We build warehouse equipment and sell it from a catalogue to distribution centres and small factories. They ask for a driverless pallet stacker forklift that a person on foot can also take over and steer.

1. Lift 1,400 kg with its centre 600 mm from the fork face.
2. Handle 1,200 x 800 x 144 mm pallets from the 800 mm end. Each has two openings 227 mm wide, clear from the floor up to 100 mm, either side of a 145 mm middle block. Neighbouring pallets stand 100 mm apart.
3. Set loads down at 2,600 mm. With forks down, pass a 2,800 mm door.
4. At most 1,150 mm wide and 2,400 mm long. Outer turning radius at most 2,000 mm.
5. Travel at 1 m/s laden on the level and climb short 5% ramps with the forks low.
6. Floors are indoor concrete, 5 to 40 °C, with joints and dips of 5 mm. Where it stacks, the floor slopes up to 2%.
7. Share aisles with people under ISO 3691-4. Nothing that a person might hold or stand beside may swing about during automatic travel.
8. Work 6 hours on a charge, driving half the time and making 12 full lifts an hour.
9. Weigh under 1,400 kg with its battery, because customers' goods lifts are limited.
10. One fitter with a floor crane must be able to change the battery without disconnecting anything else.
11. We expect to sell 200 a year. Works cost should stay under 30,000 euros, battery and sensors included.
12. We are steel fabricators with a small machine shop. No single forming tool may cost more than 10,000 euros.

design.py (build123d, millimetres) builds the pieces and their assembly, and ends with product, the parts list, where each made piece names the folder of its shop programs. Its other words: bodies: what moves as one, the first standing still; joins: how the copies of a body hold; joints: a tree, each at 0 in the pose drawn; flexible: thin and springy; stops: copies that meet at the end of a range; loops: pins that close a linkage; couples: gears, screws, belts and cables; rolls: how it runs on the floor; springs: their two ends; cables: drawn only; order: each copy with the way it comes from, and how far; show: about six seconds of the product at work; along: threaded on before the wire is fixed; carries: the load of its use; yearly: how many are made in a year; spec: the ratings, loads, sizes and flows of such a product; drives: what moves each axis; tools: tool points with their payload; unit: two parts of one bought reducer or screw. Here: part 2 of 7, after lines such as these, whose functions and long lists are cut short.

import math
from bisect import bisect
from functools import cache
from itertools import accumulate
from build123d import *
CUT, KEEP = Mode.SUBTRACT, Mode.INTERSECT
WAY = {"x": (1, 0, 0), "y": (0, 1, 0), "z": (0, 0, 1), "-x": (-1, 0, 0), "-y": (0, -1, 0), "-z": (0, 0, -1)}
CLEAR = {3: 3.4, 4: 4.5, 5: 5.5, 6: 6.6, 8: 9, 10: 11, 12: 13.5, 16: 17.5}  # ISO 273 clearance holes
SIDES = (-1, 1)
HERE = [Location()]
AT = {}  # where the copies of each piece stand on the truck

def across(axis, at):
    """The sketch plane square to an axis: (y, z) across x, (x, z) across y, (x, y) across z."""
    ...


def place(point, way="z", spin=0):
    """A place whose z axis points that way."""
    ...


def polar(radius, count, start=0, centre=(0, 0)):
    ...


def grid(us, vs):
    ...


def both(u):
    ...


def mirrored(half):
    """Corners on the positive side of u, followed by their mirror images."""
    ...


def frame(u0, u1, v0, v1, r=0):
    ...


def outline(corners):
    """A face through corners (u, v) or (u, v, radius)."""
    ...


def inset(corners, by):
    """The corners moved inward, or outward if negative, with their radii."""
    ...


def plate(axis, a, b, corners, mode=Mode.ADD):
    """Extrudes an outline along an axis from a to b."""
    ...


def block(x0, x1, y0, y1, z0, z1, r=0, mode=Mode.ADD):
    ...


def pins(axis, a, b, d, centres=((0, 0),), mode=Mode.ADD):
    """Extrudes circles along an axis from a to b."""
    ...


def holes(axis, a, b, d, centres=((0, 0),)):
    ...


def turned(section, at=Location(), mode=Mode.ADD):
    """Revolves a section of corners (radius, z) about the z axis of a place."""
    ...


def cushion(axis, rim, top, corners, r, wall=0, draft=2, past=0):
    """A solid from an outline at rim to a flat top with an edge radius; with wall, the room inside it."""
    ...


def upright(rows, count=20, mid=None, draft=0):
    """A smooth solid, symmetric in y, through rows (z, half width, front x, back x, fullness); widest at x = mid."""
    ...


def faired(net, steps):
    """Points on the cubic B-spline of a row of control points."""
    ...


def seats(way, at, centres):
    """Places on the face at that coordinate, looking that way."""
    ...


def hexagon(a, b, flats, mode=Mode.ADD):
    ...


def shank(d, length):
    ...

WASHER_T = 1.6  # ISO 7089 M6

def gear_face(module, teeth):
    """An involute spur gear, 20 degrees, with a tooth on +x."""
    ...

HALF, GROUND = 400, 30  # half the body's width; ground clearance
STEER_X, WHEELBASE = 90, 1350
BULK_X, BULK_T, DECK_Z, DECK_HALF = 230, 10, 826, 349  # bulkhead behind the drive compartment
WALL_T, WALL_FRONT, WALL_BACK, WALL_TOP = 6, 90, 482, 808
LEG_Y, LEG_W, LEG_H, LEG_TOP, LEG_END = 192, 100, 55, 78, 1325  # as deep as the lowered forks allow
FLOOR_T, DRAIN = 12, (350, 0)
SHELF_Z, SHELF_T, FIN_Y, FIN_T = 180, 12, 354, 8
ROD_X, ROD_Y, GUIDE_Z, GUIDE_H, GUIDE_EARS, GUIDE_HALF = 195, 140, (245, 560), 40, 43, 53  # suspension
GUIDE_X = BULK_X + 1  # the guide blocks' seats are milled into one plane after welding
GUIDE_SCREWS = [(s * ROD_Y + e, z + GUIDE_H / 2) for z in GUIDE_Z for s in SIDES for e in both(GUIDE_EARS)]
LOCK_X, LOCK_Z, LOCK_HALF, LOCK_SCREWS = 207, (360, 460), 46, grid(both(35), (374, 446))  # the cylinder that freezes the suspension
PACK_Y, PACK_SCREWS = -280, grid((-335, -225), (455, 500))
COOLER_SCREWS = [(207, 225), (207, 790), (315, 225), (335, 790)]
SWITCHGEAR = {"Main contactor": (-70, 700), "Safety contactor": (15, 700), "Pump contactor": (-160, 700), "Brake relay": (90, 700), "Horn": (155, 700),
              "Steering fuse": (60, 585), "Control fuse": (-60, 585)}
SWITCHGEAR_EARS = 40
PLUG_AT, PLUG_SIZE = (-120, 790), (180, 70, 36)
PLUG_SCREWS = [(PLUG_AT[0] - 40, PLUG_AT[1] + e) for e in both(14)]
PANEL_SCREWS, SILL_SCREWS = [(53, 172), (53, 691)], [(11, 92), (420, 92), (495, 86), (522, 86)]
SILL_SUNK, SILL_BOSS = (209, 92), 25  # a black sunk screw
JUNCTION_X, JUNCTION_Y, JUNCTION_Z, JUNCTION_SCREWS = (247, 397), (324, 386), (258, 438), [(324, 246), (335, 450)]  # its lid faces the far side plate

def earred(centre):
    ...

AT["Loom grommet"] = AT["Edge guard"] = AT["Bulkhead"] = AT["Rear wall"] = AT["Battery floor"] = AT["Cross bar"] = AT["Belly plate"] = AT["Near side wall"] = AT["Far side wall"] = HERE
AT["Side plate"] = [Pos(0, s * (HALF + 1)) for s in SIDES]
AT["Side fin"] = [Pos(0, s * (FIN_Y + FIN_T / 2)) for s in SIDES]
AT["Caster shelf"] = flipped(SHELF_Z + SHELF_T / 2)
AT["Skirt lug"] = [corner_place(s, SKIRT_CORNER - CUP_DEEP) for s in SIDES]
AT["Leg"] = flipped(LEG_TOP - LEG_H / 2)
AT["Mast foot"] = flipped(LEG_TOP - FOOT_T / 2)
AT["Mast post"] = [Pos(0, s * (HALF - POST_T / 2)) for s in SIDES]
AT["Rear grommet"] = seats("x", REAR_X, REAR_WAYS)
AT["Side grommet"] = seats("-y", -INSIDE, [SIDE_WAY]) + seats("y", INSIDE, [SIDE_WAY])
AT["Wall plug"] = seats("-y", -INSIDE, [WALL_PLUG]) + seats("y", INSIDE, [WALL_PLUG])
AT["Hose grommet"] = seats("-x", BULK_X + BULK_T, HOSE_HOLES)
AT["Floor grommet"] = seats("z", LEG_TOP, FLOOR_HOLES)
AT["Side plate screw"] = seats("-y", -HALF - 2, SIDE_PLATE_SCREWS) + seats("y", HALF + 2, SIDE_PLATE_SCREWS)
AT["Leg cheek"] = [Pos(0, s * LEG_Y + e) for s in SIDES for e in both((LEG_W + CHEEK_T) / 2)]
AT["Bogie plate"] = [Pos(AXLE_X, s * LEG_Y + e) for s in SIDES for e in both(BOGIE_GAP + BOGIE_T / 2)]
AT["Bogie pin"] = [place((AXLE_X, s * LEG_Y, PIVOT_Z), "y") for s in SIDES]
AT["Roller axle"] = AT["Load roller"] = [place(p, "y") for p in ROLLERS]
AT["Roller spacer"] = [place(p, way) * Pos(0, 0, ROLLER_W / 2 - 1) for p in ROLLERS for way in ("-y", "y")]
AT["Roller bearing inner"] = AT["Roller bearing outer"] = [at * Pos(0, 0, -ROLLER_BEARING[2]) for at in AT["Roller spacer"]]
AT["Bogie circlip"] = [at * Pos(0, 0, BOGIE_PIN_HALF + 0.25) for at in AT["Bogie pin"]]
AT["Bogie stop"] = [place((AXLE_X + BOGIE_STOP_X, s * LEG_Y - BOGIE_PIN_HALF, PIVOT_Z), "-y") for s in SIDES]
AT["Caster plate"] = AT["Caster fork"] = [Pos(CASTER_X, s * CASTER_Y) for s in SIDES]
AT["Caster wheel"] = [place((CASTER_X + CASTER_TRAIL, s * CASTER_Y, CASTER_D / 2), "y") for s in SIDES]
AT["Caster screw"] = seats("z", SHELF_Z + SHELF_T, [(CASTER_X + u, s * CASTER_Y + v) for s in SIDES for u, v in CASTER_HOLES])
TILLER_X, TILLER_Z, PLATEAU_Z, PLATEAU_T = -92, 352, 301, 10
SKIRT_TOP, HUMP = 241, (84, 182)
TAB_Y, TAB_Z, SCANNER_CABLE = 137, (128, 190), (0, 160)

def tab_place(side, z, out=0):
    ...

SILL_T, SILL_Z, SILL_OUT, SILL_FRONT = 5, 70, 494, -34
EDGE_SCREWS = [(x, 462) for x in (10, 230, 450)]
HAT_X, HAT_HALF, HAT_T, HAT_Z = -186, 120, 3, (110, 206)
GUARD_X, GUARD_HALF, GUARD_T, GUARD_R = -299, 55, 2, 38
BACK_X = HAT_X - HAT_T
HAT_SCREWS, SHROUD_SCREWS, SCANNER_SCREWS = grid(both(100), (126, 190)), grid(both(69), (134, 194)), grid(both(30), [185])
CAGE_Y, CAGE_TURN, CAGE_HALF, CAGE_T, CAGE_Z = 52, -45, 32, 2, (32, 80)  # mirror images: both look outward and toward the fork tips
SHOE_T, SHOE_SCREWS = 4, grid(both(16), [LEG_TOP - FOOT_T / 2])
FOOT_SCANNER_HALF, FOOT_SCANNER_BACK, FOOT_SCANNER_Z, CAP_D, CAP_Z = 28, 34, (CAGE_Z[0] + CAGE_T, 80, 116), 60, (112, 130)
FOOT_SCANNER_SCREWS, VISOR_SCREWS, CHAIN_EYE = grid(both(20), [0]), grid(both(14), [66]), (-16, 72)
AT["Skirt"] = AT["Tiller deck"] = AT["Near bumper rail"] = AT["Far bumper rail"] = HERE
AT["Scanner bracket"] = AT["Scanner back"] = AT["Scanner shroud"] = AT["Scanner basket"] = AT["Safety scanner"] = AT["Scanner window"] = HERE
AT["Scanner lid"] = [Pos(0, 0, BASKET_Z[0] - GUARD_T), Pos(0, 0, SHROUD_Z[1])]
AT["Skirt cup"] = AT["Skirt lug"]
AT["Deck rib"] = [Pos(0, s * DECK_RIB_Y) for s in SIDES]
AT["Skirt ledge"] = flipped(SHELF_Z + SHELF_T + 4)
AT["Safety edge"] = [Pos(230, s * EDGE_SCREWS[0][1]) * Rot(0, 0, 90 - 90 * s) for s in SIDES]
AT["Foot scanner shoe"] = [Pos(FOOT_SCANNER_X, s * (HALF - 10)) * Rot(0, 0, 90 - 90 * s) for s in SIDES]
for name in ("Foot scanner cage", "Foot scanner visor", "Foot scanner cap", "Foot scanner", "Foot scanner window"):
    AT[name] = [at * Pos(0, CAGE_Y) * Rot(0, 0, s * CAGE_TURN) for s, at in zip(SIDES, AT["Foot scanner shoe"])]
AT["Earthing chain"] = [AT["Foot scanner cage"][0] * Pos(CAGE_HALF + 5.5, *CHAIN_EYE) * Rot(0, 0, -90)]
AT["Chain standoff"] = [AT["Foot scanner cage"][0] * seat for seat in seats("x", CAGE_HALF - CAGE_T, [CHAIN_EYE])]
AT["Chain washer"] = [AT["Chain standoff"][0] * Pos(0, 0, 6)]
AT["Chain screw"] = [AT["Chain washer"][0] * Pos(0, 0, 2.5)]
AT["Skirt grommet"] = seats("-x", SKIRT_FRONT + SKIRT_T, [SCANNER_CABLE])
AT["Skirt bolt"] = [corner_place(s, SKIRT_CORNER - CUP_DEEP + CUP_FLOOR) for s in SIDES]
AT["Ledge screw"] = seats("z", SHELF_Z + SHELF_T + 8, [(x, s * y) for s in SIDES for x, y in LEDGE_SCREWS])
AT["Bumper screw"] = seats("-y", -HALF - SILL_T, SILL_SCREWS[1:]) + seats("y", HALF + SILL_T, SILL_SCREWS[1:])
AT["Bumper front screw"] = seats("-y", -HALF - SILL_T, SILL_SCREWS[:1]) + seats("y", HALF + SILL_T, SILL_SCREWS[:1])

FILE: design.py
AT["Bumper sunk screw"] = seats("-y", -HALF - SILL_T, [SILL_SUNK]) + seats("y", HALF + SILL_T, [SILL_SUNK])
AT["Edge screw"] = seats("-z", SILL_Z - 5, [(x, s * y) for s in SIDES for x, y in EDGE_SCREWS])
AT["Bracket screw"] = [tab_place(s, z, HAT_T) for s, z in grid(SIDES, TAB_Z)]
AT["Bracket nut"] = seats("x", HAT_X + HAT_T, HAT_SCREWS)
AT["Shroud nut"] = seats("x", HAT_X, SHROUD_SCREWS)
AT["Scanner back screw"] = seats("-x", BACK_X, HAT_SCREWS)
AT["Shroud screw"] = seats("-x", BACK_X - GUARD_T, SHROUD_SCREWS)
AT["Scanner screw"] = seats("x", HAT_X, SCANNER_SCREWS)
AT["Cage screw"] = [at * seat for at in AT["Foot scanner shoe"] for seat in seats("y", SHOE_T, SHOE_SCREWS)]
AT["Foot scanner screw"] = [at * seat for at in AT["Foot scanner cage"] for seat in seats("-z", CAGE_Z[0] - SHOE_T, FOOT_SCANNER_SCREWS)]
AT["Visor screw"] = [at * seat for at in AT["Foot scanner cage"] for seat in seats("-y", -FOOT_SCANNER_BACK - CAGE_T, VISOR_SCREWS)]

# ---------------------------------------------------------------- hood, dash, corner panels and lid

HOOD_WALL, HOOD_HALF, HOOD_FOOT, HOOD_BACK = 2.75, 360, 226, 88
# y, band x, crease z, wall x, set-back of the upper wall, set-back of the brow, top z
HOOD_ROWS = [(0, -159, 296, -54, 0, 0, 855), (90, -157, 296, -55, 0, 0, 855), (170, -149, 306, -60, 0, 0, 854), (235, -138, 319, -66, 0, 0, 853),
             (280, -129, 333, -74, 0, 2, 852), (315, -118, 347, -80, 1, 7, 851), (342, -102, 362, -76, 8, 14, 849), (357, -80, 370, -62, 24, 18, 846),
             (363, -42, 372, -30, 52, 20, 839), (372, -4, 372, 4, 88, 20, 827)]
DASH_AT = Location(Plane((-21, 0, 811), x_dir=(0, -1, 0), z_dir=(-1, 0, 0.187)))  # the flat of the hood that carries the dash
DASH = mirrored([(0, -138, 1200), (216, -118, 60), (251, -56, 120), (268, 2, 24), (0, 14, 3000)])
DASH_WALL, DASH_RIM, DASH_DEEP, DASH_BOND = 3, 11, 22, 0.35
DASH_STEP, DASH_WELL = 10, [(0, -115, 1200), (118, -106, 16), (170, -14, 16), (0, -9, 3000), (-241, -18, 16), (-229, -57, 100), (-201, -98, 45)]  # the deeper part of the tray
DASH_UNITS = {"Battery meter": (-150, -60, DASH_DEEP, 52), "Power key": (98, -52, DASH_DEEP, 22.3), "Service socket": (196, -52, DASH_DEEP - DASH_STEP, 36)}  # across, up, depth, hole
DASH_PAD, DASH_RIB = mirrored([(54, -99, 14), (78, -23, 14)]), [(142, -93, 6), (151, -104, 6), (179, -81, 6), (170, -70, 6)]  # raised in the well and on the step
NOTCH_HALF, NOTCH_TOP = 87, 420
SEAM_Y, SEAM_R, SEAM_DEEP = 236, 2.5, 0.7  # two seams run from the dash over the brow
POCKET_DEEP, POCKET_DRAFT = 4.5, 2  # the lower screws' pockets run out to the front, so that the hood leaves its tool


@cache
def hood_form(grow):
    """All that lies behind the hood's outer face, moved outward by grow."""
    net = []
    for y, band, crease, wall, back, brow, top in [(-r[0], *r[1:]) for r in HOOD_ROWS[:0:-1]] + HOOD_ROWS:
        shelf = wall - band
        ease = max(1, 2.2 - shelf / 45)  # the shelf fades out toward the corners
        line = [(band - 1, 205), (band, 245), (band + 1, crease - 24), (band + 1.5, crease + 1), (band + 0.25 * shelf, crease + 8 * ease),
                (wall - 0.2 * shelf, crease + 19 * ease), (wall - 1, crease + 46 * ease), (wall + 2, 520), ((wall - 53 + back) / 2 + 3, 606), (-49 + back, 666),
                (-36 + back, 731), (-24 + back + brow / 2, 791), (-18 + back + brow, top - 26), (-12 + back + brow, top - 5), (20 + back + brow, top - 1),
                (75 + back + brow, top + 2), (130 + back + brow, top + 5)]
        net.append(faired([Vector(x, y, z) for x, z in line], 3))
    mesh = [faired(list(column), 3) for column in zip(*net)]
    run = lambda row, k: row[min(k + 1, len(row) - 1)] - row[max(k - 1, 0)]
    columns = list(zip(*mesh))
    moved = [[p + run(columns[j], i).cross(run(row, j)).normalized() * grow for j, p in enumerate(row)] for i, row in enumerate(mesh)]
    ribs = [Wire([Edge.make_spline(list(column), parameters=list(range(len(column))))]) for column in zip(*moved)]
    return Solid.extrude(Shell.make_loft(ribs).faces()[0], (400, 0, 0))


@cache
def hood_seat(x, y, grow=0):
    """Where a plumb line meets the hood, looking along its normal."""
    point, normal = max(hood_form(grow).find_intersection_points(Axis((x, y, 1000), (0, 0, -1))), key=lambda hit: hit[0].Z)
    up = normal * math.copysign(1, normal.Z)
    return Location(Plane(point, x_dir=Vector(0, -y * up.Z, y * up.Y), z_dir=up))


def pocket_seat(side):
    seat = hood_seat(-122, side * 152)
    _, y, z = seat.z_axis.direction
    return Location(Plane(seat.position - (0, 0, POCKET_DEEP), x_dir=seat.x_axis.direction, z_dir=(-math.tan(math.radians(POCKET_DRAFT)), y, z)))


HOOD_SEATS = [pocket_seat(s) for s in SIDES] + [hood_seat(68, s * 295) for s in SIDES]  # the upper screws have no pockets


@cache
def seam_line(y):
    """The middle of a seam's round, which stands off the hood's face."""
    rays = [Axis((60, y, 780), Vector(-1, 0, 0).rotate(Axis.Y, angle)) for angle in range(12, 130, 3)]
    hits = [[p for p, _ in hood_form(SEAM_R - SEAM_DEEP).find_intersection_points(ray) if p.Z > ray.position.Z] for ray in rays]
    return Edge.make_spline([points[0] for points in hits])


def hood_body(wall=0):
    """The hood's outside with its seams and pockets; with wall, its forming tool."""
    with BuildPart() as part:
        add(hood_form(-wall))
        for seat, s in zip(HOOD_SEATS, SIDES):
            line, plan = seam_line(s * SEAM_Y), mirrored([(13, s * 9, 4), (16, -s * 45, 4)])
            loft([Plane(line @ (k / 40), x_dir=WAY["y"], z_dir=line % (k / 40)) * Face(Wire.make_circle(SEAM_R + wall)).rotate(Axis.Z, 90) for k in range(41)], mode=CUT)
            loft([seat * Pos(0, 0, z - wall) * outline(inset(plan, -0.8 * z - 0.48 * wall)) for z in (0, 16)], ruled=True, mode=CUT)
    return part.part


def hood_openings():
    """Seen from the front: the dash's window and the notch for the tiller's foot."""
    window = [((DASH_AT * Pos(u, v)).position, r) for u, v, r in inset(DASH, DASH_RIM - 4)]
    return [(p.Y, p.Z, r) for p, r in window], mirrored([(NOTCH_HALF, 200), (NOTCH_HALF, NOTCH_TOP, 45)])


def make_hood():
    with BuildPart() as part:
        add(hood_body() - hood_body(HOOD_WALL))
        block(-200, HOOD_BACK, -HOOD_HALF, HOOD_HALF, HOOD_FOOT, 900, mode=KEEP)
        for opening in hood_openings():
            plate("x", -200, 60, opening, CUT)
        for seat in HOOD_SEATS:
            turned(frame(0, CLEAR[6] / 2, -8, 5), seat, CUT)
    return part.part


def dash_form(grow):
    """The dash's hollow as its tool has it, grown outward."""
    with BuildPart() as part:
        add(cushion("z", 0, DASH_STEP - DASH_DEEP - grow, inset(DASH, DASH_RIM - grow), 5 + grow, draft=12))
        add(cushion("z", -4, -DASH_DEEP - grow, inset(DASH_WELL, -grow), 6 + grow, draft=12))
        for plan, floor, high in ((DASH_PAD, -DASH_DEEP, 8), (DASH_RIB, DASH_STEP - DASH_DEEP, 3)):
            loft([across("z", floor + z - grow) * outline(inset(plan, z + 0.4 * grow)) for z in (-1, high)], ruled=True, mode=CUT)
    return part.part


def make_dash():
    """A tray with its rim on z = 0, open upward."""
    with BuildPart() as part:
        plate("z", -DASH_WALL, 0, DASH)
        add(dash_form(DASH_WALL))
        add(dash_form(0), mode=CUT)
        for u, v, _, d in DASH_UNITS.values():
            holes("z", -40, -5, d, [(u, v)])
    return part.part


PANEL = [(-54, GROUND, 27), (87, GROUND, 27), (87, 849, 27), (36, 849, 30), (6, 735, 900), (-24, 620, 900), (-48, 474, 24), (-40, 462, 3), (-54, 250, 900)]
TRIM = 0.08  # room for the scatter of a trimmed rim
PANEL_RIM, PANEL_WALL, PANEL_ROUND, DIMPLE = FIN_Y + FIN_T + TRIM, 3, 20, 9


def panel_form(side, wall=0):
    """A corner panel's outside; with wall, its forming tool."""
    with BuildPart() as part:
        add(cushion("y", side * PANEL_RIM, side * HALF, PANEL, PANEL_ROUND, wall, draft=3, past=10 * bool(wall)))
        dimple = [(0, 5), (14.5, 5), (14.5, 0.01 - wall), (11 + 0.8 * wall, -wall, 4 - wall), (9 + 0.8 * wall, -DIMPLE - wall, 1 + wall), (0, -DIMPLE - wall)]
        for seat in seats("y" if side > 0 else "-y", side * HALF, PANEL_SCREWS):
            turned(dimple, seat, CUT)
    return part.part


def corner_panel(side):
    with BuildPart() as part:
        add(panel_form(side))
        add(panel_form(side, PANEL_WALL), mode=CUT)
        holes("y", side * 380, side * 405, CLEAR[6], PANEL_SCREWS)
        holes("y", side * 380, side * 405, SILL_BOSS + 2, SILL_SCREWS[:1])
    return part.part


def make_near_corner_panel():
    return corner_panel(-1)


def make_far_corner_panel():
    return corner_panel(1)


LID, LID_WALL, LID_RIM, LID_TOP, LID_ROUND = frame(92, 462, -348, 348, 26), 4, DECK_Z + TRIM, 856, 16
LID_NOTCH = [(366, 360), (366, 272, 20), (470, 272), (470, 360)]  # for the conduits


PAD, PAD_TOP = frame(116, 180, -32, 280, 24), 872  # the low document rest


def lid_form(wall=0):
    pad = cushion("z", LID_TOP - 6, PAD_TOP, PAD, 9, wall, draft=20)
    return cushion("z", LID_RIM, LID_TOP, LID, LID_ROUND, wall, draft=4, past=10 * bool(wall)) + pad


def make_battery_lid():
    with BuildPart() as part:
        add(lid_form())
        add(lid_form(LID_WALL), mode=CUT)
        plate("z", 800, 900, LID_NOTCH, CUT)
    return part.part


CAP_PLAN, CAP_WALL, CAP_ROUND = frame(92, 472, 350, HALF, 14), 2.5, 8
CAP_CROWN, CAP_R = (195, 846), 2200  # highest point and radius of its top


def cap_form(side, wall=0):
    """A wall cap's outside; with wall, its forming tool."""
    plan = [(x, side * y, r) for x, y, r in CAP_PLAN]
    with BuildPart() as part:
        loft([across("z", z) * outline(inset(plan, wall + 0.055 * (z - WALL_TOP))) for z in (WALL_TOP + TRIM - 10 * bool(wall), 860)], ruled=True)
        pins("y", -HALF - 5, HALF + 5, 2 * (CAP_R - wall), [(CAP_CROWN[0], CAP_CROWN[1] - CAP_R)], KEEP)
        fillet(max(part.faces(), key=lambda face: face.center().Z).edges(), CAP_ROUND - wall)
    return part.part


def wall_cap(side):
    with BuildPart() as part:
        add(cap_form(side))
        add(cap_form(side, CAP_WALL), mode=CUT)
    return part.part


def make_near_wall_cap():
    return wall_cap(-1)


def make_far_wall_cap():
    return wall_cap(1)


HOOD_TAB_L = (abs(HOOD_SEATS[0].position.Y) - HUMP[0]) + 0.95


def make_hood_tab():
    with BuildPart() as part:
        plate("z", -6, 0, [(-10, -8, 7), (HOOD_TAB_L, -8), (HOOD_TAB_L, 8), (-10, 8, 7)])
        holes("z", -6, 0, 6)
    return part.part


def make_hood_bridge():
    with BuildPart() as part:
        block(56, HOOD_BACK, -FIN_Y, FIN_Y, DECK_Z - 8, DECK_Z)
        block(70, 110, -340, 340, DECK_Z - 8, DECK_Z, 6)  # the lid's front rim lies on it
        holes("z", DECK_Z - 8, DECK_Z, 13, [tuple((seat * Pos(0, 0, -28)).position)[:2] for seat in HOOD_SEATS[2:]])
    return part.part


def make_hood_post():
    with BuildPart() as part:
        turned([(3, 0), (5.5, 0), (6, -0.5), (6, -34), (3, -34)])
    return part.part


def make_battery_meter():
    with BuildPart() as part:
        turned([(0, 3), (23, 3), (24, 5), (29, 5, 2), (29, 0), (26, 0), (26, -40), (0, -40)])
    return part.part


def make_power_key():
    with BuildPart() as part:
        turned([(0, 6), (14, 5, 3), (15, 0), (11.15, 0), (11.15, -35), (0, -35)])
    return part.part


def make_service_socket():
    with BuildPart() as part:
        turned([(0, 8), (17, 6, 4), (17, 3), (19, 3), (20, 9, 1), (24, 9, 2), (25, 0), (18, 0), (18, -25), (0, -25)])
    return part.part


AT["Hood tab"] = [seat * Pos(0, 0, -HOOD_WALL - 0.1) for seat in HOOD_SEATS[:2]]
AT["Hood post"] = [seat * Pos(0, 0, -HOOD_WALL - 0.05) for seat in HOOD_SEATS[2:]]
for name in ("Hood", "Hood bridge", "Near corner panel", "Far corner panel", "Battery lid", "Near wall cap", "Far wall cap"):
    AT[name] = HERE
AT["Dash"] = [DASH_AT * Pos(0, 0, DASH_WALL + DASH_BOND)]
for name, (u, v, deep, d) in DASH_UNITS.items():
    AT[name] = [AT["Dash"][0] * Pos(u, v, -deep)]
PANEL_FLOOR = HALF - DIMPLE - PANEL_WALL
AT["Panel standoff"] = seats("-y", -FIN_Y, PANEL_SCREWS) + seats("y", FIN_Y, PANEL_SCREWS)
AT["Bumper boss"] = seats("-y", -HALF, SILL_SCREWS[:1]) + seats("y", HALF, SILL_SCREWS[:1])
AT["Panel washer"] = seats("-y", DIMPLE - HALF, PANEL_SCREWS) + seats("y", HALF - DIMPLE, PANEL_SCREWS)
AT["Panel screw"] = [seat * Pos(0, 0, WASHER_T) for seat in AT["Panel washer"]]
AT["Hood washer"] = [seat * Pos(0, 0, 0.1) for seat in HOOD_SEATS]
AT["Hood screw"] = [seat * Pos(0, 0, WASHER_T) for seat in AT["Hood washer"]]


# ---------------------------------------------------------------- drive, steering and suspension, about the steering axis

WHEEL_D, WHEEL_W, WHEEL_STUDS = 230, 75, polar(40, 5, 90, (0, 115))
LAYSHAFT_Y, FIRST_STAGE, BEVEL_STAGE = 72, 4, 7
MODULE, RING_TEETH, PINION_TEETH, GEAR_W, GEAR_BORE = 2, 100, 20, 20, 70
MESH = MODULE * (RING_TEETH + PINION_TEETH) / 2
RING_BORE, RING_D, RING_H = 92, 188, 22  # slewing ring
GEAR_SPIGOT, RING_RECESS, PILOT_PLAY = 4, 3, 0.03  # gearbox, gear, ring, carrier and motor centre on each other
GEAR_Z, CARRIER_T = 266, 25
CARRIER_Z = GEAR_Z + GEAR_W + RING_H - RING_RECESS
CARRIER_TOP = CARRIER_Z + CARRIER_T
TURN_SCREWS = [(s * 49, t * 29) for s, t in grid(SIDES, SIDES)]
RING_SCREWS, MOTOR_SCREWS = polar(83, 6), [(s * 72, t * 42) for s, t in grid(SIDES, SIDES)]
FLANGE_SCREWS, BRAKE_SCREWS = grid(both(31), both(31)), polar(48, 3, 60)
MOTOR_TOP, BRAKE_H, SHAFT_D, STEER_SHAFT = 560, 44, 19, 18
STUB_D, STUB_FLAT, HUB_D, HUB_H, HUB_SCREW_Z = 10, 4, 18, 28, 24  # the rotor's end in the encoder's hub
SPLINES, SPLINE_ROOT, SPLINE_D, SPLINE_W = 6, 13, 16, 3.5  # ISO 14 6 x 13 x 16, greased: the rotor slides into the gearbox, and the brake disc onto the rotor
SPLINE_PLAY, SPLINE_LEAD, SPLINE_SPARE = 0.04, 1, 3  # off the shaft; lead-in; from a hub to the shaft's shoulder
ROTOR_FOOT, INPUT_TOP, BRAKE_DISC_Z, BRAKE_DISC_D, BRAKE_DISC_T = 270, 300, 4, 80, 8
ROD_D, ROD_PLAY, ROD_SCREW_Z = 30, 0.08, 352
BUMP, DROOP = 8, 20  # the wheel's travel up and down: 10 of tyre wear and a dip of 10
SOCKETS = grid([ROD_X - STEER_X], both(ROD_Y))
DRIVE_AT = Pos(STEER_X, 0, 0)


def make_gearbox_case():
    axle = [(0, WHEEL_D / 2)]
    with BuildPart() as part:
        pins("y", 42, 110, 156, axle)
        plate("y", 42, 110, [(-60, 150), (60, 150), (44, 234), (-44, 234)])
        pins("z", 234, GEAR_Z, 140)
        pins("z", 234, GEAR_Z, 126, [(0, LAYSHAFT_Y)])
        pins("z", GEAR_Z, GEAR_Z + 18, GEAR_BORE - PILOT_PLAY)
        holes("y", 50, 94, 143, axle)
        holes("y", 42, 104, 40.1, axle)
        holes("z", 240, 260, 117, [(0, LAYSHAFT_Y)])
        holes("z", 240, 260, 32)
        holes("z", 240, GEAR_Z + 18, 28.1)
        holes("z", 160, 240, 20.1, [(0, LAYSHAFT_Y)])
        holes("z", GEAR_Z - 18, GEAR_Z, 8, TURN_SCREWS)
    return part.part


def spline_face(play=0):
    """The section of a splined bore; with play, of its shaft."""
    root, tip = (Face(Wire.make_circle((d - play) / 2)) for d in (SPLINE_ROOT, SPLINE_D))
    rib = outline(frame(0, SPLINE_D, *both((SPLINE_W - play) / 2)))
    return (root + [Rot(0, 0, 360 * k / SPLINES) * rib for k in range(SPLINES)]) & tip


def splined_bore(mouth, end):
    """Along z, with a lead-in at its mouth."""
    extrude(across("z", min(mouth, end)) * spline_face(), abs(end - mouth), dir=WAY["z"], mode=CUT)
    inside = mouth + math.copysign(SPLINE_LEAD, end - mouth)
    turned([(0, mouth), (SPLINE_D / 2 + SPLINE_LEAD, mouth), (SPLINE_ROOT / 2, inside), (0, inside)], mode=CUT)


def make_gearbox_input():
    with BuildPart() as part:
        turned([(0, 240.1), (14.3, 240.1), (14.3, 259.9), (14, 259.9), (14, INPUT_TOP), (0, INPUT_TOP)])
        splined_bore(INPUT_TOP, ROTOR_FOOT - 2)
    return part.part


def make_gearbox_layshaft():
    with BuildPart() as part:
        turned([(0, 163), (7.5, 163), (10, 184), (10, 240.1), (57.5, 240.1), (57.5, 259.9), (0, 259.9)], Pos(0, LAYSHAFT_Y))
    return part.part


def make_gearbox_output():
    with BuildPart() as part:
        turned([(0, -2), (22.5, -2), (22.5, 10), (52, 10), (52, 24), (24, 30), (24, 41.9), (20, 41.9), (20, 50.1), (70, 50.1), (70, 61.5), (48, 64), (48, 58), (20, 58), (20, 103.9), (0, 103.9)],
               place((0, 0, WHEEL_D / 2), "y"))
        pins("y", -20, 10, 12, WHEEL_STUDS)
    return part.part


def make_drive_wheel():
    half = WHEEL_W / 2
    with BuildPart() as part:
        turned([(22.55, -2), (72, -2, 6), (80, -half), (WHEEL_D / 2, -half, 7), (WHEEL_D / 2, half, 7), (80, half), (72, 10, 6), (22.55, 10)], place((0, 0, WHEEL_D / 2), "y"))
        holes("y", -2, 10, CLEAR[12], WHEEL_STUDS)
    return part.part


def gear_blank(outside, stock=0):
    """The ring gear's section: its bore is ground to fit the gearbox, and its spigot the slewing ring."""
    bore, spigot, top = GEAR_BORE / 2, (RING_BORE - PILOT_PLAY) / 2, GEAR_W + GEAR_SPIGOT
    return [(bore + 1, 0), (outside, 0), (outside, GEAR_W), (spigot + stock, GEAR_W), (spigot + stock, top - 0.8 - stock), (spigot - 0.8, top), (bore - stock, top), (bore - stock, 1 + stock)]


def make_ring_gear():
    with BuildPart() as part:
        extrude(gear_face(MODULE, RING_TEETH), GEAR_W + GEAR_SPIGOT, dir=WAY["z"])
        turned(gear_blank(MESH), mode=KEEP)
        holes("z", 0, GEAR_W, CLEAR[8], TURN_SCREWS)
    return part.part


def make_steering_ring_inner():
    with BuildPart() as part:
        turned([(RING_BORE / 2, 0), (68, 0), (68, 7), (71, 11), (68, 15), (68, 20), (RING_BORE / 2, 20)])
        holes("z", 0, 20, CLEAR[8], TURN_SCREWS)
        holes("z", 10, 20, 15, TURN_SCREWS)
    return part.part


def make_steering_ring_outer():
    with BuildPart() as part:
        rim = (RING_D - PILOT_PLAY) / 2
        turned([(68.08, 3), (rim, 3), (rim, RING_H - 0.6), (rim - 0.6, RING_H), (68.08, RING_H), (68.08, 15), (71.08, 11), (68.08, 7)])
        holes("z", 3, RING_H, 8, RING_SCREWS)
    return part.part


CARRIER_BACK = ROD_X - STEER_X + 29
CARRIER_PLAN = [(x, y, r) for y, x, r in mirrored([(48, -100, 30), (MESH + 44, -42, 22), (ROD_Y + 29, CARRIER_BACK, 28)])]
SOCKET_D, SOCKET_SPIGOT, MOTOR_PILOT, FLANGE_PILOT = 50, 40, 60, 50
SOCKET_NECK, SOCKET_TOP, SOCKET_THREAD, SPRING_NUT_Z, SPRING_NUT_H = 370, 402, 40, 375, 12  # the nut winds up by 15 as the tyre wears


def make_ring_carrier():
    face = ("z", CARRIER_Z, CARRIER_TOP)
    with BuildPart() as part:
        plate(*face, CARRIER_PLAN)
        holes("z", CARRIER_Z, CARRIER_Z + RING_RECESS, RING_D)
        holes(*face, MOTOR_PILOT)
        holes(*face, FLANGE_PILOT, grid([0], both(MESH)))
        holes(*face, SOCKET_SPIGOT + 0.2, SOCKETS)
        holes(*face, CLEAR[8], RING_SCREWS)
        holes(*face, 8, MOTOR_SCREWS)
        holes(*face, 12, [(LOCK_X - STEER_X, 0)])
        holes(*face, 6, [(u, v + s * MESH) for s in SIDES for u, v in FLANGE_SCREWS])
    return part.part


def make_rod_socket():
    bore, spigot, body, neck = ROD_D / 2, SOCKET_SPIGOT / 2, SOCKET_D / 2, SOCKET_THREAD / 2
    with BuildPart() as part:
        turned([(bore, CARRIER_Z + 1), (spigot - 1, CARRIER_Z + 1), (spigot, CARRIER_Z + 2), (spigot, CARRIER_TOP), (body, CARRIER_TOP), (body, SOCKET_NECK), (neck - 1.2, SOCKET_NECK),
                (neck - 1.2, SOCKET_NECK + 3), (neck, SOCKET_NECK + 3), (neck, SOCKET_TOP - 1), (neck - 1, SOCKET_TOP), (bore + 1, SOCKET_TOP), (bore, SOCKET_TOP - 1)])
        holes("x", -body, 0, CLEAR[8], [(0, ROD_SCREW_Z)])
    return part.part

def make_traction_motor():
    fins = [c for k in range(24) for c in (*polar(66, 1, 15 * k), *polar(72, 1, 15 * k + 3), *polar(72, 1, 15 * k + 6), *polar(66, 1, 15 * k + 9))]
    with BuildPart() as part:
        turned([(0, CARRIER_TOP - 6), (29.95, CARRIER_TOP - 6), (29.95, CARRIER_TOP), (70, CARRIER_TOP), (70, 365), (64, 365), (64, 535), (70, 535), (70, MOTOR_TOP), (0, MOTOR_TOP)])
        plate("z", 365, 535, fins)
        for x, y in MOTOR_SCREWS:
            plate("z", CARRIER_TOP, CARRIER_TOP + 12, [(0.7 * x - 0.26 * y, 0.7 * y + 0.26 * x), (1.13 * x - 0.12 * y, 1.13 * y + 0.12 * x, 8), (1.13 * x + 0.12 * y, 1.13 * y - 0.12 * x, 8),
                                                       (0.7 * x + 0.26 * y, 0.7 * y - 0.26 * x)])
        block(60, 96, -30, 30, 490, 545, 4)  # terminals U, V, W
        holes("z", 370, 530, 85)
        holes("z", 320, MOTOR_TOP, SHAFT_D + 0.1)
        holes("z", CARRIER_TOP, CARRIER_TOP + 12, CLEAR[8], MOTOR_SCREWS)
        holes("z", MOTOR_TOP - 12, MOTOR_TOP, 5, BRAKE_SCREWS)
    return part.part


def make_traction_rotor():
    shaft, stub, top = SHAFT_D / 2, STUB_D / 2, MOTOR_TOP + BRAKE_H - 1
    tip, low, high = (SPLINE_D - SPLINE_PLAY) / 2, INPUT_TOP + SPLINE_SPARE, MOTOR_TOP + BRAKE_DISC_Z - SPLINE_SPARE
    grooves = Face(Wire.make_circle(shaft)) - spline_face(SPLINE_PLAY)
    with BuildPart() as part:
        turned([(0, ROTOR_FOOT), (tip - SPLINE_LEAD, ROTOR_FOOT), (tip, ROTOR_FOOT + SPLINE_LEAD), (tip, low), (shaft, low), (shaft, 370.1), (14, 370.1), (14, 385), (42, 385), (42, 515), (14, 515), (14, 529.9),
                (shaft, 529.9), (shaft, high), (tip, high), (tip, top - SPLINE_LEAD), (tip - SPLINE_LEAD, top), (stub, top), (stub, top + HUB_H - 0.5), (stub - 0.5, top + HUB_H), (0, top + HUB_H)])
        for a, b in ((ROTOR_FOOT, low), (high, top)):
            extrude(across("z", a) * grooves, b - a, dir=WAY["z"], mode=CUT)
        block(STUB_FLAT, stub, -stub, stub, top + HUB_SCREW_Z - 4, top + HUB_H, mode=CUT)
    return part.part


def make_brake():
    with BuildPart() as part:
        turned([(11, 0), (56, 0), (56, BRAKE_H, 2), (11, BRAKE_H), (11, 12.2), (41, 12.2), (41, 3.8), (11, 3.8)])
        holes("z", 0, BRAKE_H, CLEAR[5], BRAKE_SCREWS)
        holes("z", BRAKE_H - 8, BRAKE_H, 3, grid(both(24), [0]))
    return part.part


def make_brake_disc():
    """Floats on the rotor's splines, between the brake's two faces."""
    with BuildPart() as part:
        pins("z", 0, BRAKE_DISC_T, BRAKE_DISC_D)
        splined_bore(0, BRAKE_DISC_T)
    return part.part


def make_motor_encoder():
    with BuildPart() as part:
        block(-29, 29, -9, 9, 0, 3, 6)
        pins("z", 0, 20, 38)
        holes("z", 0, 20, HUB_D + 0.2)
        holes("z", 6.5, 13.5, 31)
        holes("z", 0, 3, CLEAR[3], grid(both(24), [0]))
    return part.part


def make_encoder_hub():
    """Carries the magnet ring that both channels read."""
    with BuildPart() as part:
        pins("z", -1, HUB_H, HUB_D)
        pins("z", 7, 13, 30)
        holes("z", -1, HUB_H, STUB_D + 0.02)
        holes("x", 0, HUB_D / 2, 4, [(0, HUB_SCREW_Z)])
    return part.part


def flanged_unit(body, high):
    """A case that stands on a square flange, with a 50 pilot below it."""
    with BuildPart() as part:
        block(-38, 38, -38, 38, 0, 10, 8)
        turned([(0, -8), (24.95, -8), (24.95, 0), (35, 0), (35, min(90, high - 10)), (body / 2, min(90, high - 10)), (body / 2, high, 4), (0, high)])
        holes("z", -8, 20, STEER_SHAFT + 0.1)
        holes("z", 10, 20, 24)
        holes("z", 0, 10, CLEAR[6], FLANGE_SCREWS)
    return part.part


KEY_W, KEY_L = 6, 22  # DIN 6885 A 6 x 6


def keyed_shaft():
    foot = GEAR_Z + 2 - CARRIER_TOP
    with BuildPart() as part:
        turned([(0, foot), (8.2, foot), (STEER_SHAFT / 2, foot + 0.8), (STEER_SHAFT / 2, 10.1), (11.9, 10.1), (11.9, 19.9), (0, 19.9)])
        block(STEER_SHAFT / 2 - 3.5, 10, -KEY_W / 2, KEY_W / 2, foot + 4, foot + 4 + KEY_L, mode=CUT)
    return part.part


def make_pinion_key():
    with BuildPart() as part:
        block(STEER_SHAFT / 2 - 3.5, STEER_SHAFT / 2 + 2.5, -KEY_W / 2, KEY_W / 2, 4, 4 + KEY_L)
    return part.part


PINION_W, PINION_H, PINION_HUB = 18, 34, 33


def make_steering_pinion():
    with BuildPart() as part:
        extrude(gear_face(MODULE, PINION_TEETH), PINION_W, dir=WAY["z"])
        pins("z", PINION_W, PINION_H, PINION_HUB)
        holes("z", 0, PINION_H, STEER_SHAFT)
        block(0, STEER_SHAFT / 2 + 2.8, -KEY_W / 2, KEY_W / 2, 0, PINION_H, mode=CUT)
        holes("x", -20, 0, 6, [(0, PINION_H - 7)])
    return part.part


BUSH_D, BUSH_PRESS, GUIDE_BASE, GUIDE_NOSE = 36, 0.05, 16, 30  # the bush's bore is as much over size as pressing closes it


def guide_plan(stock=0):
    back = GUIDE_X - ROD_X
    half = [(back + stock, GUIDE_HALF), (back - GUIDE_BASE, GUIDE_HALF), (back - GUIDE_BASE, GUIDE_NOSE, 4), (-GUIDE_NOSE, GUIDE_NOSE, GUIDE_NOSE - 1)]
    return half + [(x, -y, *r) for x, y, *r in half[::-1]]


def make_guide_block():
    with BuildPart() as part:
        plate("z", 0, GUIDE_H, guide_plan())
        holes("z", 0, GUIDE_H, BUSH_D)
        holes("x", 0, GUIDE_X - ROD_X, CLEAR[10], grid(both(GUIDE_EARS), [GUIDE_H / 2]))
    return part.part


ROD_Z, ROD_TAPS = (GUIDE_Z[0] - BUMP, GUIDE_Z[1] + GUIDE_H + DROOP), (26, 51)


def rod_section(stock=0):
    (low, high), runs = ROD_Z, (ROD_D - ROD_PLAY) / 2
    return [(0, low), (runs - 1, low), (runs + stock, low + 1 + stock), (runs + stock, high - 1 - stock), (runs - 1, high), (0, high)]


def make_guide_rod():
    with BuildPart() as part:
        turned(rod_section())
        holes("z", ROD_Z[0], ROD_Z[0] + ROD_TAPS[0], 12)
        holes("z", ROD_Z[1] - ROD_TAPS[1], ROD_Z[1], 12)  # the jacking screw draws the upper block down on the spring
        holes("x", -ROD_D / 2, 4, 8, [(0, ROD_SCREW_Z)])
    return part.part


def make_stop_washer():
    with BuildPart() as part:
        turned(frame(CLEAR[12] / 2, 22, 0, 5))
    return part.part


# Two springs of 50 N/mm and the unit's weight press the wheel down with 5.9 kN: at a friction of 0.5 it passes the peak torque and holds a 12% ramp laden.
SPRING_Z = SPRING_NUT_Z + SPRING_NUT_H
SPRING_WIRE, SPRING_D, SPRING_FITTED, SPRING_FREE, SPRING_COILS = 9, 60, GUIDE_Z[1] - SPRING_Z, 225, 10


def make_suspension_spring():
    with BuildPart() as part:
        turned(frame(SPRING_D / 2 - SPRING_WIRE, SPRING_D / 2, 0, SPRING_FITTED))
    return part.part


# Above 500 of lift, and without power, the lock's valve is shut: the springs can't follow a lean and push the truck over.
LOCK_BORE, LOCK_ROD, LOCK_BASE, LOCK_PISTON, LOCK_STUD = 32, 16, 11, (400, 420), 20
LOCK_VALVE = (200, -70, 410)  # its plug


def make_lock_cylinder():
    half, (x, y, z) = GUIDE_X - LOCK_X, LOCK_VALVE
    with BuildPart() as part:
        plate("x", GUIDE_X - LOCK_BASE, GUIDE_X, frame(*both(LOCK_HALF), *LOCK_Z, 6))
        block(LOCK_X - half, GUIDE_X, -half, half, *LOCK_Z, 4)
        pins("y", y, -half, 30, [(x, z)])
        pins("y", half, 60, 32, [(x, z)])  # accumulator for the rod's volume
        holes("z", LOCK_PISTON[0] - DROOP - 2, LOCK_PISTON[1] + BUMP + 2, LOCK_BORE, [(LOCK_X, 0)])
        holes("z", LOCK_Z[0], LOCK_PISTON[0], LOCK_ROD + 0.1, [(LOCK_X, 0)])
        holes("x", GUIDE_X - LOCK_BASE, GUIDE_X, CLEAR[10], LOCK_SCREWS)
    return part.part


def make_lock_rod():
    (low, high), rod, piston = (z - CARRIER_TOP for z in LOCK_PISTON), LOCK_ROD / 2, LOCK_BORE / 2 - 0.05
    with BuildPart() as part:
        turned([(0, high), (piston, high), (piston, low), (rod, low), (rod, 0), *shank(12, LOCK_STUD)])
        hexagon(0, 10, 19)
    return part.part


for name in ("Gearbox case", "Gearbox input", "Gearbox layshaft", "Gearbox output", "Drive wheel", "Ring carrier", "Traction motor", "Traction rotor"):
    AT[name] = [DRIVE_AT]
AT["Ring gear"] = [DRIVE_AT * Pos(0, 0, GEAR_Z)]
AT["Steering ring inner"] = AT["Steering ring outer"] = [DRIVE_AT * Pos(0, 0, GEAR_Z + GEAR_W)]
AT["Brake"], AT["Brake disc"], AT["Motor encoder"] = ([DRIVE_AT * Pos(0, 0, MOTOR_TOP + z)] for z in (0, BRAKE_DISC_Z, BRAKE_H))
AT["Steering motor"], AT["Steering encoder"] = ([DRIVE_AT * Pos(0, s * MESH, CARRIER_TOP)] for s in SIDES)
PINION_TURN = Rot(0, 0, 180 / PINION_TEETH)
AT["Steering motor shaft"], AT["Steering encoder shaft"] = [AT["Steering motor"][0] * PINION_TURN], [AT["Steering encoder"][0] * PINION_TURN]
AT["Steering pinion"] = AT["Pinion key"] = [DRIVE_AT * Pos(0, s * MESH, GEAR_Z + 2) * PINION_TURN for s in SIDES]
AT["Guide block"] = [Pos(ROD_X, s * ROD_Y, z) for z in GUIDE_Z for s in SIDES]
AT["Guide rod"] = AT["Rod socket"] = [Pos(ROD_X, s * ROD_Y) for s in SIDES]
AT["Stop washer"] = [at * place((0, 0, z), way) for z, way in zip(ROD_Z, ("-z", "z")) for at in AT["Guide rod"]]
AT["Spring nut"] = [at * Pos(0, 0, SPRING_NUT_Z) for at in AT["Guide rod"]]
AT["Suspension spring"] = [at * Pos(0, 0, SPRING_Z) for at in AT["Guide rod"]]
AT["Guide bush"] = AT["Guide block"]
AT["Lock cylinder"], AT["Lock rod"] = HERE, [Pos(LOCK_X, 0, CARRIER_TOP)]
AT["Lock screw"] = seats("-x", GUIDE_X - LOCK_BASE, LOCK_SCREWS)
AT["Guide screw"] = seats("-x", GUIDE_X - GUIDE_BASE, GUIDE_SCREWS)
AT["Stop washer screw"], AT["Jacking screw"] = ([at * Pos(0, 0, 5) for at in washers] for washers in (AT["Stop washer"][:2], AT["Stop washer"][2:]))
AT["Socket screw"] = seats("-x", ROD_X - SOCKET_D / 2, grid(both(ROD_Y), [ROD_SCREW_Z]))
AT["Pinion set screw"] = [at * place((-STEER_SHAFT / 2 - 6, 0, PINION_H - 7), "-x") for at in AT["Steering pinion"]]
AT["Wheel nut"] = [DRIVE_AT * seat for seat in seats("-y", -2, WHEEL_STUDS)]
AT["Gearbox screw"] = [DRIVE_AT * seat for seat in seats("z", GEAR_Z + GEAR_W + 10, TURN_SCREWS)]
AT["Ring screw"] = [DRIVE_AT * seat for seat in seats("z", CARRIER_TOP, RING_SCREWS)]
AT["Motor screw"] = [DRIVE_AT * seat for seat in seats("z", CARRIER_TOP + 12, MOTOR_SCREWS)]
AT["Flange screw"] = [at * seat for at in AT["Steering motor"] + AT["Steering encoder"] for seat in seats("z", 10, FLANGE_SCREWS)]
AT["Brake screw"] = [DRIVE_AT * seat for seat in seats("z", MOTOR_TOP + BRAKE_H, BRAKE_SCREWS)]
AT["Encoder screw"] = [AT["Motor encoder"][0] * seat for seat in seats("z", 3, grid(both(24), [0]))]
AT["Encoder hub"] = AT["Motor encoder"]
AT["Hub set screw"] = [AT["Encoder hub"][0] * place((STUB_FLAT + 5, 0, HUB_SCREW_Z), "x")]


# ---------------------------------------------------------------- battery, power pack and controllers

COOLER_T, COOLER_Y = 10, 271
CONTROLLERS = {"Traction controller": (340, 140, 180, 66), "Steering controller": (520, 120, 130, 51), "Converter": (700, 100, 120, 41)}  # z, width, height, depth
BATTERY_X, BATTERY_SIZE = 349, (212, 624, 690)
CELL_PITCH, POST_X, POST_Z, LEAD_RISE, FUSE_L = 51, -60, BATTERY_SIZE[2] - 4, 14, 70
POSTS, CLEATS = grid([POST_X], both(5.5 * CELL_PITCH)), (-120, 235)  # plus and minus


def controller_screws(name):
    z, wide, high, _ = CONTROLLERS[name]
    return [(COOLER_Y + s * (wide / 2 - 8), z + s * (high / 2 - 8)) for s in SIDES]


def make_cooling_plate():
    face = ("x", BULK_X - COOLER_T, BULK_X)
    with BuildPart() as part:
        plate(*face, frame(COOLER_Y - 75, COOLER_Y + 75, 214, 801, 6))
        plate(*face, frame(330, HALF, 200, 250, 6), CUT)  # for the loom
        holes(*face, CLEAR[6], COOLER_SCREWS)
        holes(*face, 5, [c for name in CONTROLLERS for c in controller_screws(name)])
    return part.part


def controller(name, studs):
    z, wide, high, deep = CONTROLLERS[name]
    back = BULK_X - COOLER_T
    with BuildPart() as part:
        plate("x", back - 6, back, frame(COOLER_Y - wide / 2, COOLER_Y + wide / 2, z - high / 2, z + high / 2, 6))
        plate("x", back - deep + 10, back - 6, frame(COOLER_Y - wide / 2 + 2, COOLER_Y + wide / 2 - 2, z - high / 2 + 16, z + high / 2 - 16, 8))
        pins("x", back - deep, back - deep + 10, 12, [(COOLER_Y + 22 * (k - (studs - 1) / 2), z + 25) for k in range(studs)])
        plate("x", back - deep, back - deep + 10, frame(COOLER_Y - 25, COOLER_Y + 25, z - 35, z - 15, 3))
        holes("x", back - 6, back, CLEAR[5], controller_screws(name))
    return part.part


def switchgear(d, deep, studs):
    """A round unit on a strap, its z axis out of the bulkhead."""
    with BuildPart() as part:
        block(-SWITCHGEAR_EARS - 7, SWITCHGEAR_EARS + 7, -12, 12, 0, 3, 5)
        turned([(0, 3), (d / 2, 3), (d / 2, deep, 3), (0, deep)])
        pins("z", deep, deep + 14, 8, grid([0], both(studs)))
        holes("z", 0, 3, CLEAR[5], grid(both(SWITCHGEAR_EARS), [0]))
    return part.part


def make_brake_relay():
    with BuildPart() as part:
        block(-SWITCHGEAR_EARS - 7, SWITCHGEAR_EARS + 7, -12, 12, 0, 3, 5)
        block(-30, 30, -20, 20, 3, 55, 3)
        holes("z", 0, 3, CLEAR[5], grid(both(SWITCHGEAR_EARS), [0]))
    return part.part


def make_main_fuse():
    """Bolted on the battery's plus post, so that no lead is without it; the lead leaves toward +y."""
    with BuildPart() as part:
        block(-14, 14, -14, FUSE_L, 0, 2 * LEAD_RISE, 6)
        holes("z", 0, 6, CLEAR[10])
        holes("z", 6, 2 * LEAD_RISE, 20)
    return part.part


def make_battery_plug():
    """The truck's half is screwed down; the battery's half pulls off toward +y."""
    (y, z), (long, high, thick) = PLUG_AT, PLUG_SIZE
    with BuildPart() as part:
        plate("x", BULK_X - thick, BULK_X, frame(y - long / 2, y + long / 2, z - high / 2, z + high / 2, 5))
        holes("x", BULK_X - thick, BULK_X, CLEAR[6], PLUG_SCREWS)
    return part.part


def make_battery():
    deep, wide, high = BATTERY_SIZE
    cells = grid([0], [CELL_PITCH * (k - 5.5) for k in range(12)])
    with BuildPart() as part:
        block(-deep / 2, deep / 2, -wide / 2, wide / 2, 0, high, 5)
        block(4 - deep / 2, deep / 2 - 4, 4 - wide / 2, wide / 2 - 4, high - 22, high, 3, CUT)
        pins("z", high - 22, high - 4, 30, cells)
        for k, (x, y) in enumerate(cells[:-1]):
            block(60 * (-1) ** k - 11, 60 * (-1) ** k + 11, y - 11, y + 62, high - 22, high - 8, 10)
        pins("z", high - 22, POST_Z, 22, POSTS)
        pins("z", POST_Z, POST_Z + 2 * LEAD_RISE, 28, POSTS[1:])
        holes("z", POST_Z - 18, POST_Z, 10, POSTS[:1])
        for y in CLEATS:  # they take the pull on the plug
            plate("y", y - 8, y + 8, frame(4 - deep / 2, POST_X + 16, high - 26, POST_Z + 2 * LEAD_RISE, 3))
            holes("y", y - 8, y + 8, 15.2, [(POST_X, POST_Z + LEAD_RISE)])
        holes("y", -wide / 2, wide / 2, 14, [(0, high - 11)])
    return part.part


def make_battery_stop():
    with BuildPart() as part:
        block(BATTERY_X - 20, BATTERY_X + 80, -6, 6, LEG_TOP + FLOOR_T, LEG_TOP + FLOOR_T + 40)
    return part.part


PACK_X = 162


def make_power_pack():
    with BuildPart() as part:
        plate("x", BULK_X - 10, BULK_X, frame(PACK_Y - 66, PACK_Y + 66, 428, 512, 6))
        block(PACK_X - 58, BULK_X - 10, PACK_Y - 42, PACK_Y + 42, 425, 515, 4)
        block(25, PACK_X + 62, PACK_Y - 62, PACK_Y + 62, 212, 425, 22)  # the cylinders take 3.4 L of it
        turned([(0, 515), (57, 515), (57, 690), (50, 694), (50, 725, 6), (0, 725)], Pos(PACK_X, PACK_Y))
        pins("z", 725, 740, 10, [(PACK_X, PACK_Y + e) for e in both(22)])
        pins("x", PACK_X - 108, PACK_X - 58, 36, [(PACK_Y + 18, 490)])  # lowering valve
        pins("x", PACK_X - 95, PACK_X - 58, 20, [(PACK_Y - 22, 490)])  # pressure sensor
        pins("x", PACK_X - 80, PACK_X - 58, 20, [(PACK_Y + e, 448) for e in both(20)])  # G3/8 ports
        pins("z", 425, 439, 26, [(52, PACK_Y + 44)])  # filler
        holes("x", BULK_X - 10, BULK_X, CLEAR[8], PACK_SCREWS)
    return part.part


JUNCTION_WALL, JUNCTION_TOP = 3, 8
JUNCTION_GLANDS = grid([sum(JUNCTION_X) / 2 + 50 * k for k in (-1, 0, 1)], [sum(JUNCTION_Y) / 2])
ENTRIES = grid([274 + 15 * k for k in range(8)], (346, 361, 376))  # one membrane for each lead


def make_junction_box():
    (low, high), lid, back = JUNCTION_Z, JUNCTION_Y[1], BULK_X + BULK_T
    plan = frame(*JUNCTION_X, low, high, 8)
    with BuildPart() as part:
        plate("y", *JUNCTION_Y, plan)
        for y, z in JUNCTION_SCREWS:
            plate("x", back, JUNCTION_X[0], frame(y - 10, y + 10, z - 10, z + 34, 4) if z < low else frame(y - 10, y + 10, z - 34, z + 10, 4))
        plate("y", JUNCTION_Y[0] + JUNCTION_WALL, lid - 6, inset(frame(*JUNCTION_X, low, high + JUNCTION_WALL - JUNCTION_TOP, 8), JUNCTION_WALL), CUT)
        pins("y", lid, lid + 2, 8, [corner[:2] for corner in inset(plan, 10)])  # the lid's screws
        holes("z", high - JUNCTION_TOP, high, 32, JUNCTION_GLANDS)
        holes("z", low, low + 1, 9, ENTRIES)
        holes("x", back, JUNCTION_X[0], CLEAR[5], JUNCTION_SCREWS)
    return part.part


for name in ("Cooling plate", *CONTROLLERS, "Battery plug", "Power pack", "Junction box"):
    AT[name] = HERE
for name, centre in SWITCHGEAR.items():
    AT[name] = seats("-x", BULK_X, [centre])
AT["Battery"] = [Pos(BATTERY_X, 0, LEG_TOP + FLOOR_T)]
AT["Main fuse"] = [AT["Battery"][0] * Pos(*POSTS[0], POST_Z)]
AT["Post screw"] = [AT["Main fuse"][0] * Pos(0, 0, 6)]
AT["Battery stop"] = [Pos(0, s * (BATTERY_SIZE[1] / 2 + 14)) for s in SIDES]
AT["Cooling plate screw"] = seats("-x", BULK_X - COOLER_T, COOLER_SCREWS)
AT["Controller screw"] = seats("-x", BULK_X - COOLER_T - 6, [c for name in CONTROLLERS for c in controller_screws(name)])
AT["Switchgear screw"] = seats("-x", BULK_X - 3, [c for centre in SWITCHGEAR.values() for c in earred(centre)])
AT["Plug screw"] = seats("-x", BULK_X - PLUG_SIZE[2], PLUG_SCREWS)
AT["Pack screw"] = seats("-x", BULK_X - 10, PACK_SCREWS)
AT["Junction screw"], AT["Junction gland"] = seats("x", JUNCTION_X[0], JUNCTION_SCREWS), seats("z", JUNCTION_Z[1], JUNCTION_GLANDS)


# ---------------------------------------------------------------- tiller

TILT = 80
# z, half width, front x, back x, fullness
ARM_ROWS = [(317, 52, -99, -85, 3), (323, 58, -117, -71, 4), (335, 61, -129, -61, 5), (352, 62, -129, -56, 5), (372, 59, -129, -62, 5), (392, 45, -129, -76, 5),
            (415, 36, -129, -84, 5), (450, 34, -129, -85, 5), (580, 34, -128, -85, 5), (700, 33, -127, -85, 5), (790, 33, -124, -82, 5), (850, 35, -121, -71, 4)]
ARM_TOP, ARM_SLOT, ARM_FLOOR, ARM_SILL = 846, 26, -121, 335
YOKE_ROWS = [(ARM_TOP - 4, 34, -121, -73, 4), (868, 44, -118, -62, 4), (886, 74, -115, -57, 4), (908, 130, -111, -56, 4), (935, 180, -107, -56, 4),
             (968, 207, -102, -57, 5), (1005, 219, -96, -58, 6), (1030, 220, -92, -58, 7), (1047, 216, -89, -59, 7)]
YOKE_PARTING = -80
CRADLE = mirrored([(19, 921, 16), (57, 958, 26), (115, 959, 200), (162, 969, 70), (193, 991, 50), (206, 1022, 40), (211, 1043), (240, 1043), (240, 1100)])  # where head and yoke meet
HEAD_ROWS = [(915, 52, -113, -54, 4), (945, 66, -109, -50, 4), (966, 66, -109, -50, 4), (980, 52, -106, -46, 4.5), (1000, 47, -104, -43, 5), (1030, 44, -101, -40, 5), (1084, 42, -97, -36, 5)]
# y, z, x, half thickness across the loop, half thickness along x
GRIP_PATH = [(30, 972, -79, 10, 21), (66, 958, -80, 10, 22), (112, 957, -80, 10, 22), (160, 967, -79, 10, 20), (192, 991, -78, 10, 17), (205, 1022, -76, 12, 16),
             (200, 1048, -74, 15, 15.5), (168, 1056, -71, 15, 16), (125, 1062, -67, 15, 16), (86, 1067, -62, 15, 16)]
THROTTLE_X, THROTTLE_Z, HEAD_TOP = -62, 1066, 1084
CORE_X, CORE_Y, CORE_D, CORE_Z, CORE_BEND, CORE_ARM, CORE_RISE = -73, 197, 10, (968, 1041), 20, 88, 15  # the steel in each grip: its foot and corner
CORE_SCREWS = grid(both(CORE_Y), [980])


def grip_loop(side, wall=0, span=slice(None)):
    """With wall, the hollow over a span of its sections."""
    rows = [[Vector(r[2], side * r[0], r[1]) for r in GRIP_PATH], [Vector(*r[3:]) for r in GRIP_PATH]]
    path, sizes = (faired(row, 2) for row in rows)
    rings = []
    for k, (p, size) in enumerate(zip(path, sizes)):
        way = path[min(k + 1, len(path) - 1)] - path[max(k - 1, 0)] if k < len(path) - 1 else Vector(0, -side, 0)
        plane = Plane(p + way * (wall and k == len(path) - 1), x_dir=(1, 0, 0), z_dir=(0, way.Y, way.Z))
        rings.append(Wire([Edge.make_ellipse(size.Y - wall, size.X - wall, plane)]))
    return Solid.make_loft(rings[span])


def cradle(by=0):
    """The room over the yoke, with the casting's draft to front and back."""
    return Solid.make_loft([(across("x", YOKE_PARTING + x) * outline(inset(CRADLE, by - 0.025 * abs(x)))).outer_wire() for x in (-52, 0, 52)], ruled=True)


@cache
def head_form(grow=0):
    return upright([(z, w + grow, front - grow, back + grow, n) for z, w, front, back, n in HEAD_ROWS], 18)


ARM_EARS, PIVOT_D, PIVOT_END, PIVOT_SCREWS, ARM_CHANNEL = 58, 16, 48, grid(both(37), [TILLER_Z]), (400, 805)
ARM_BOSSES, TILT_SENSOR_T, TILT_SENSOR_SCREWS, MAGNET = (650, 765), 5, grid([17], both(7)), (10, 4)
YOKE_SCREWS, YOKE_SEAT, HEAD_SCREWS, HEAD_FLOOR = grid([-96], both(18)), 900, grid([-74], both(12)), 930
# The gas spring lifts the lowered tiller with 40 N m against 30 of weight and 4 of friction, and holds it on its upright stop with 13.
STRUT_FOOT, STRUT_HEAD = (TILLER_X - 7.5, TILLER_Z - 20), (TILLER_X - 8, 620)  # its pins
STRUT_D, STRUT_ROD, STRUT_STROKE, STRUT_SPARE = 25, 12, 35, 5  # the last: stroke that is left when the tiller stands upright
COVER_X, ARM_CABLE = -86, (-100, 0)
SWIVEL_BEARING, SWIVEL_FOOT, SWIVEL_TOP = (35, 62, 14), 180, 283  # 800 N on the lowered grips put 6.3 kN on each, of a static 10.2
SWIVEL_FLANGE, FELT_Z, SENSOR_SCREWS = 14, 286, grid([0], both(35.5))
STEM_HEAD, STEM_SPIGOT, STEM_THREAD = 88, 80, 30  # the lugs stand on the stem's solid head
STEM_SLOT, STEM_SLOT_Z = frame(-4, 24, -4.5, 4.5, 4.2), 293  # the cables leave by it, behind the lowered arm
STEM_TAIL, TAIL_D, TAIL_FLAT, ROTOR_SCREW_Z = (-36, -14), 16, 7, -32  # the stem's end in the swivel sensor, from the housing's foot
LUG_Y, LUG_T, DISC_Z, DISC_T = 11.8, 12, PLATEAU_Z + 2, 6
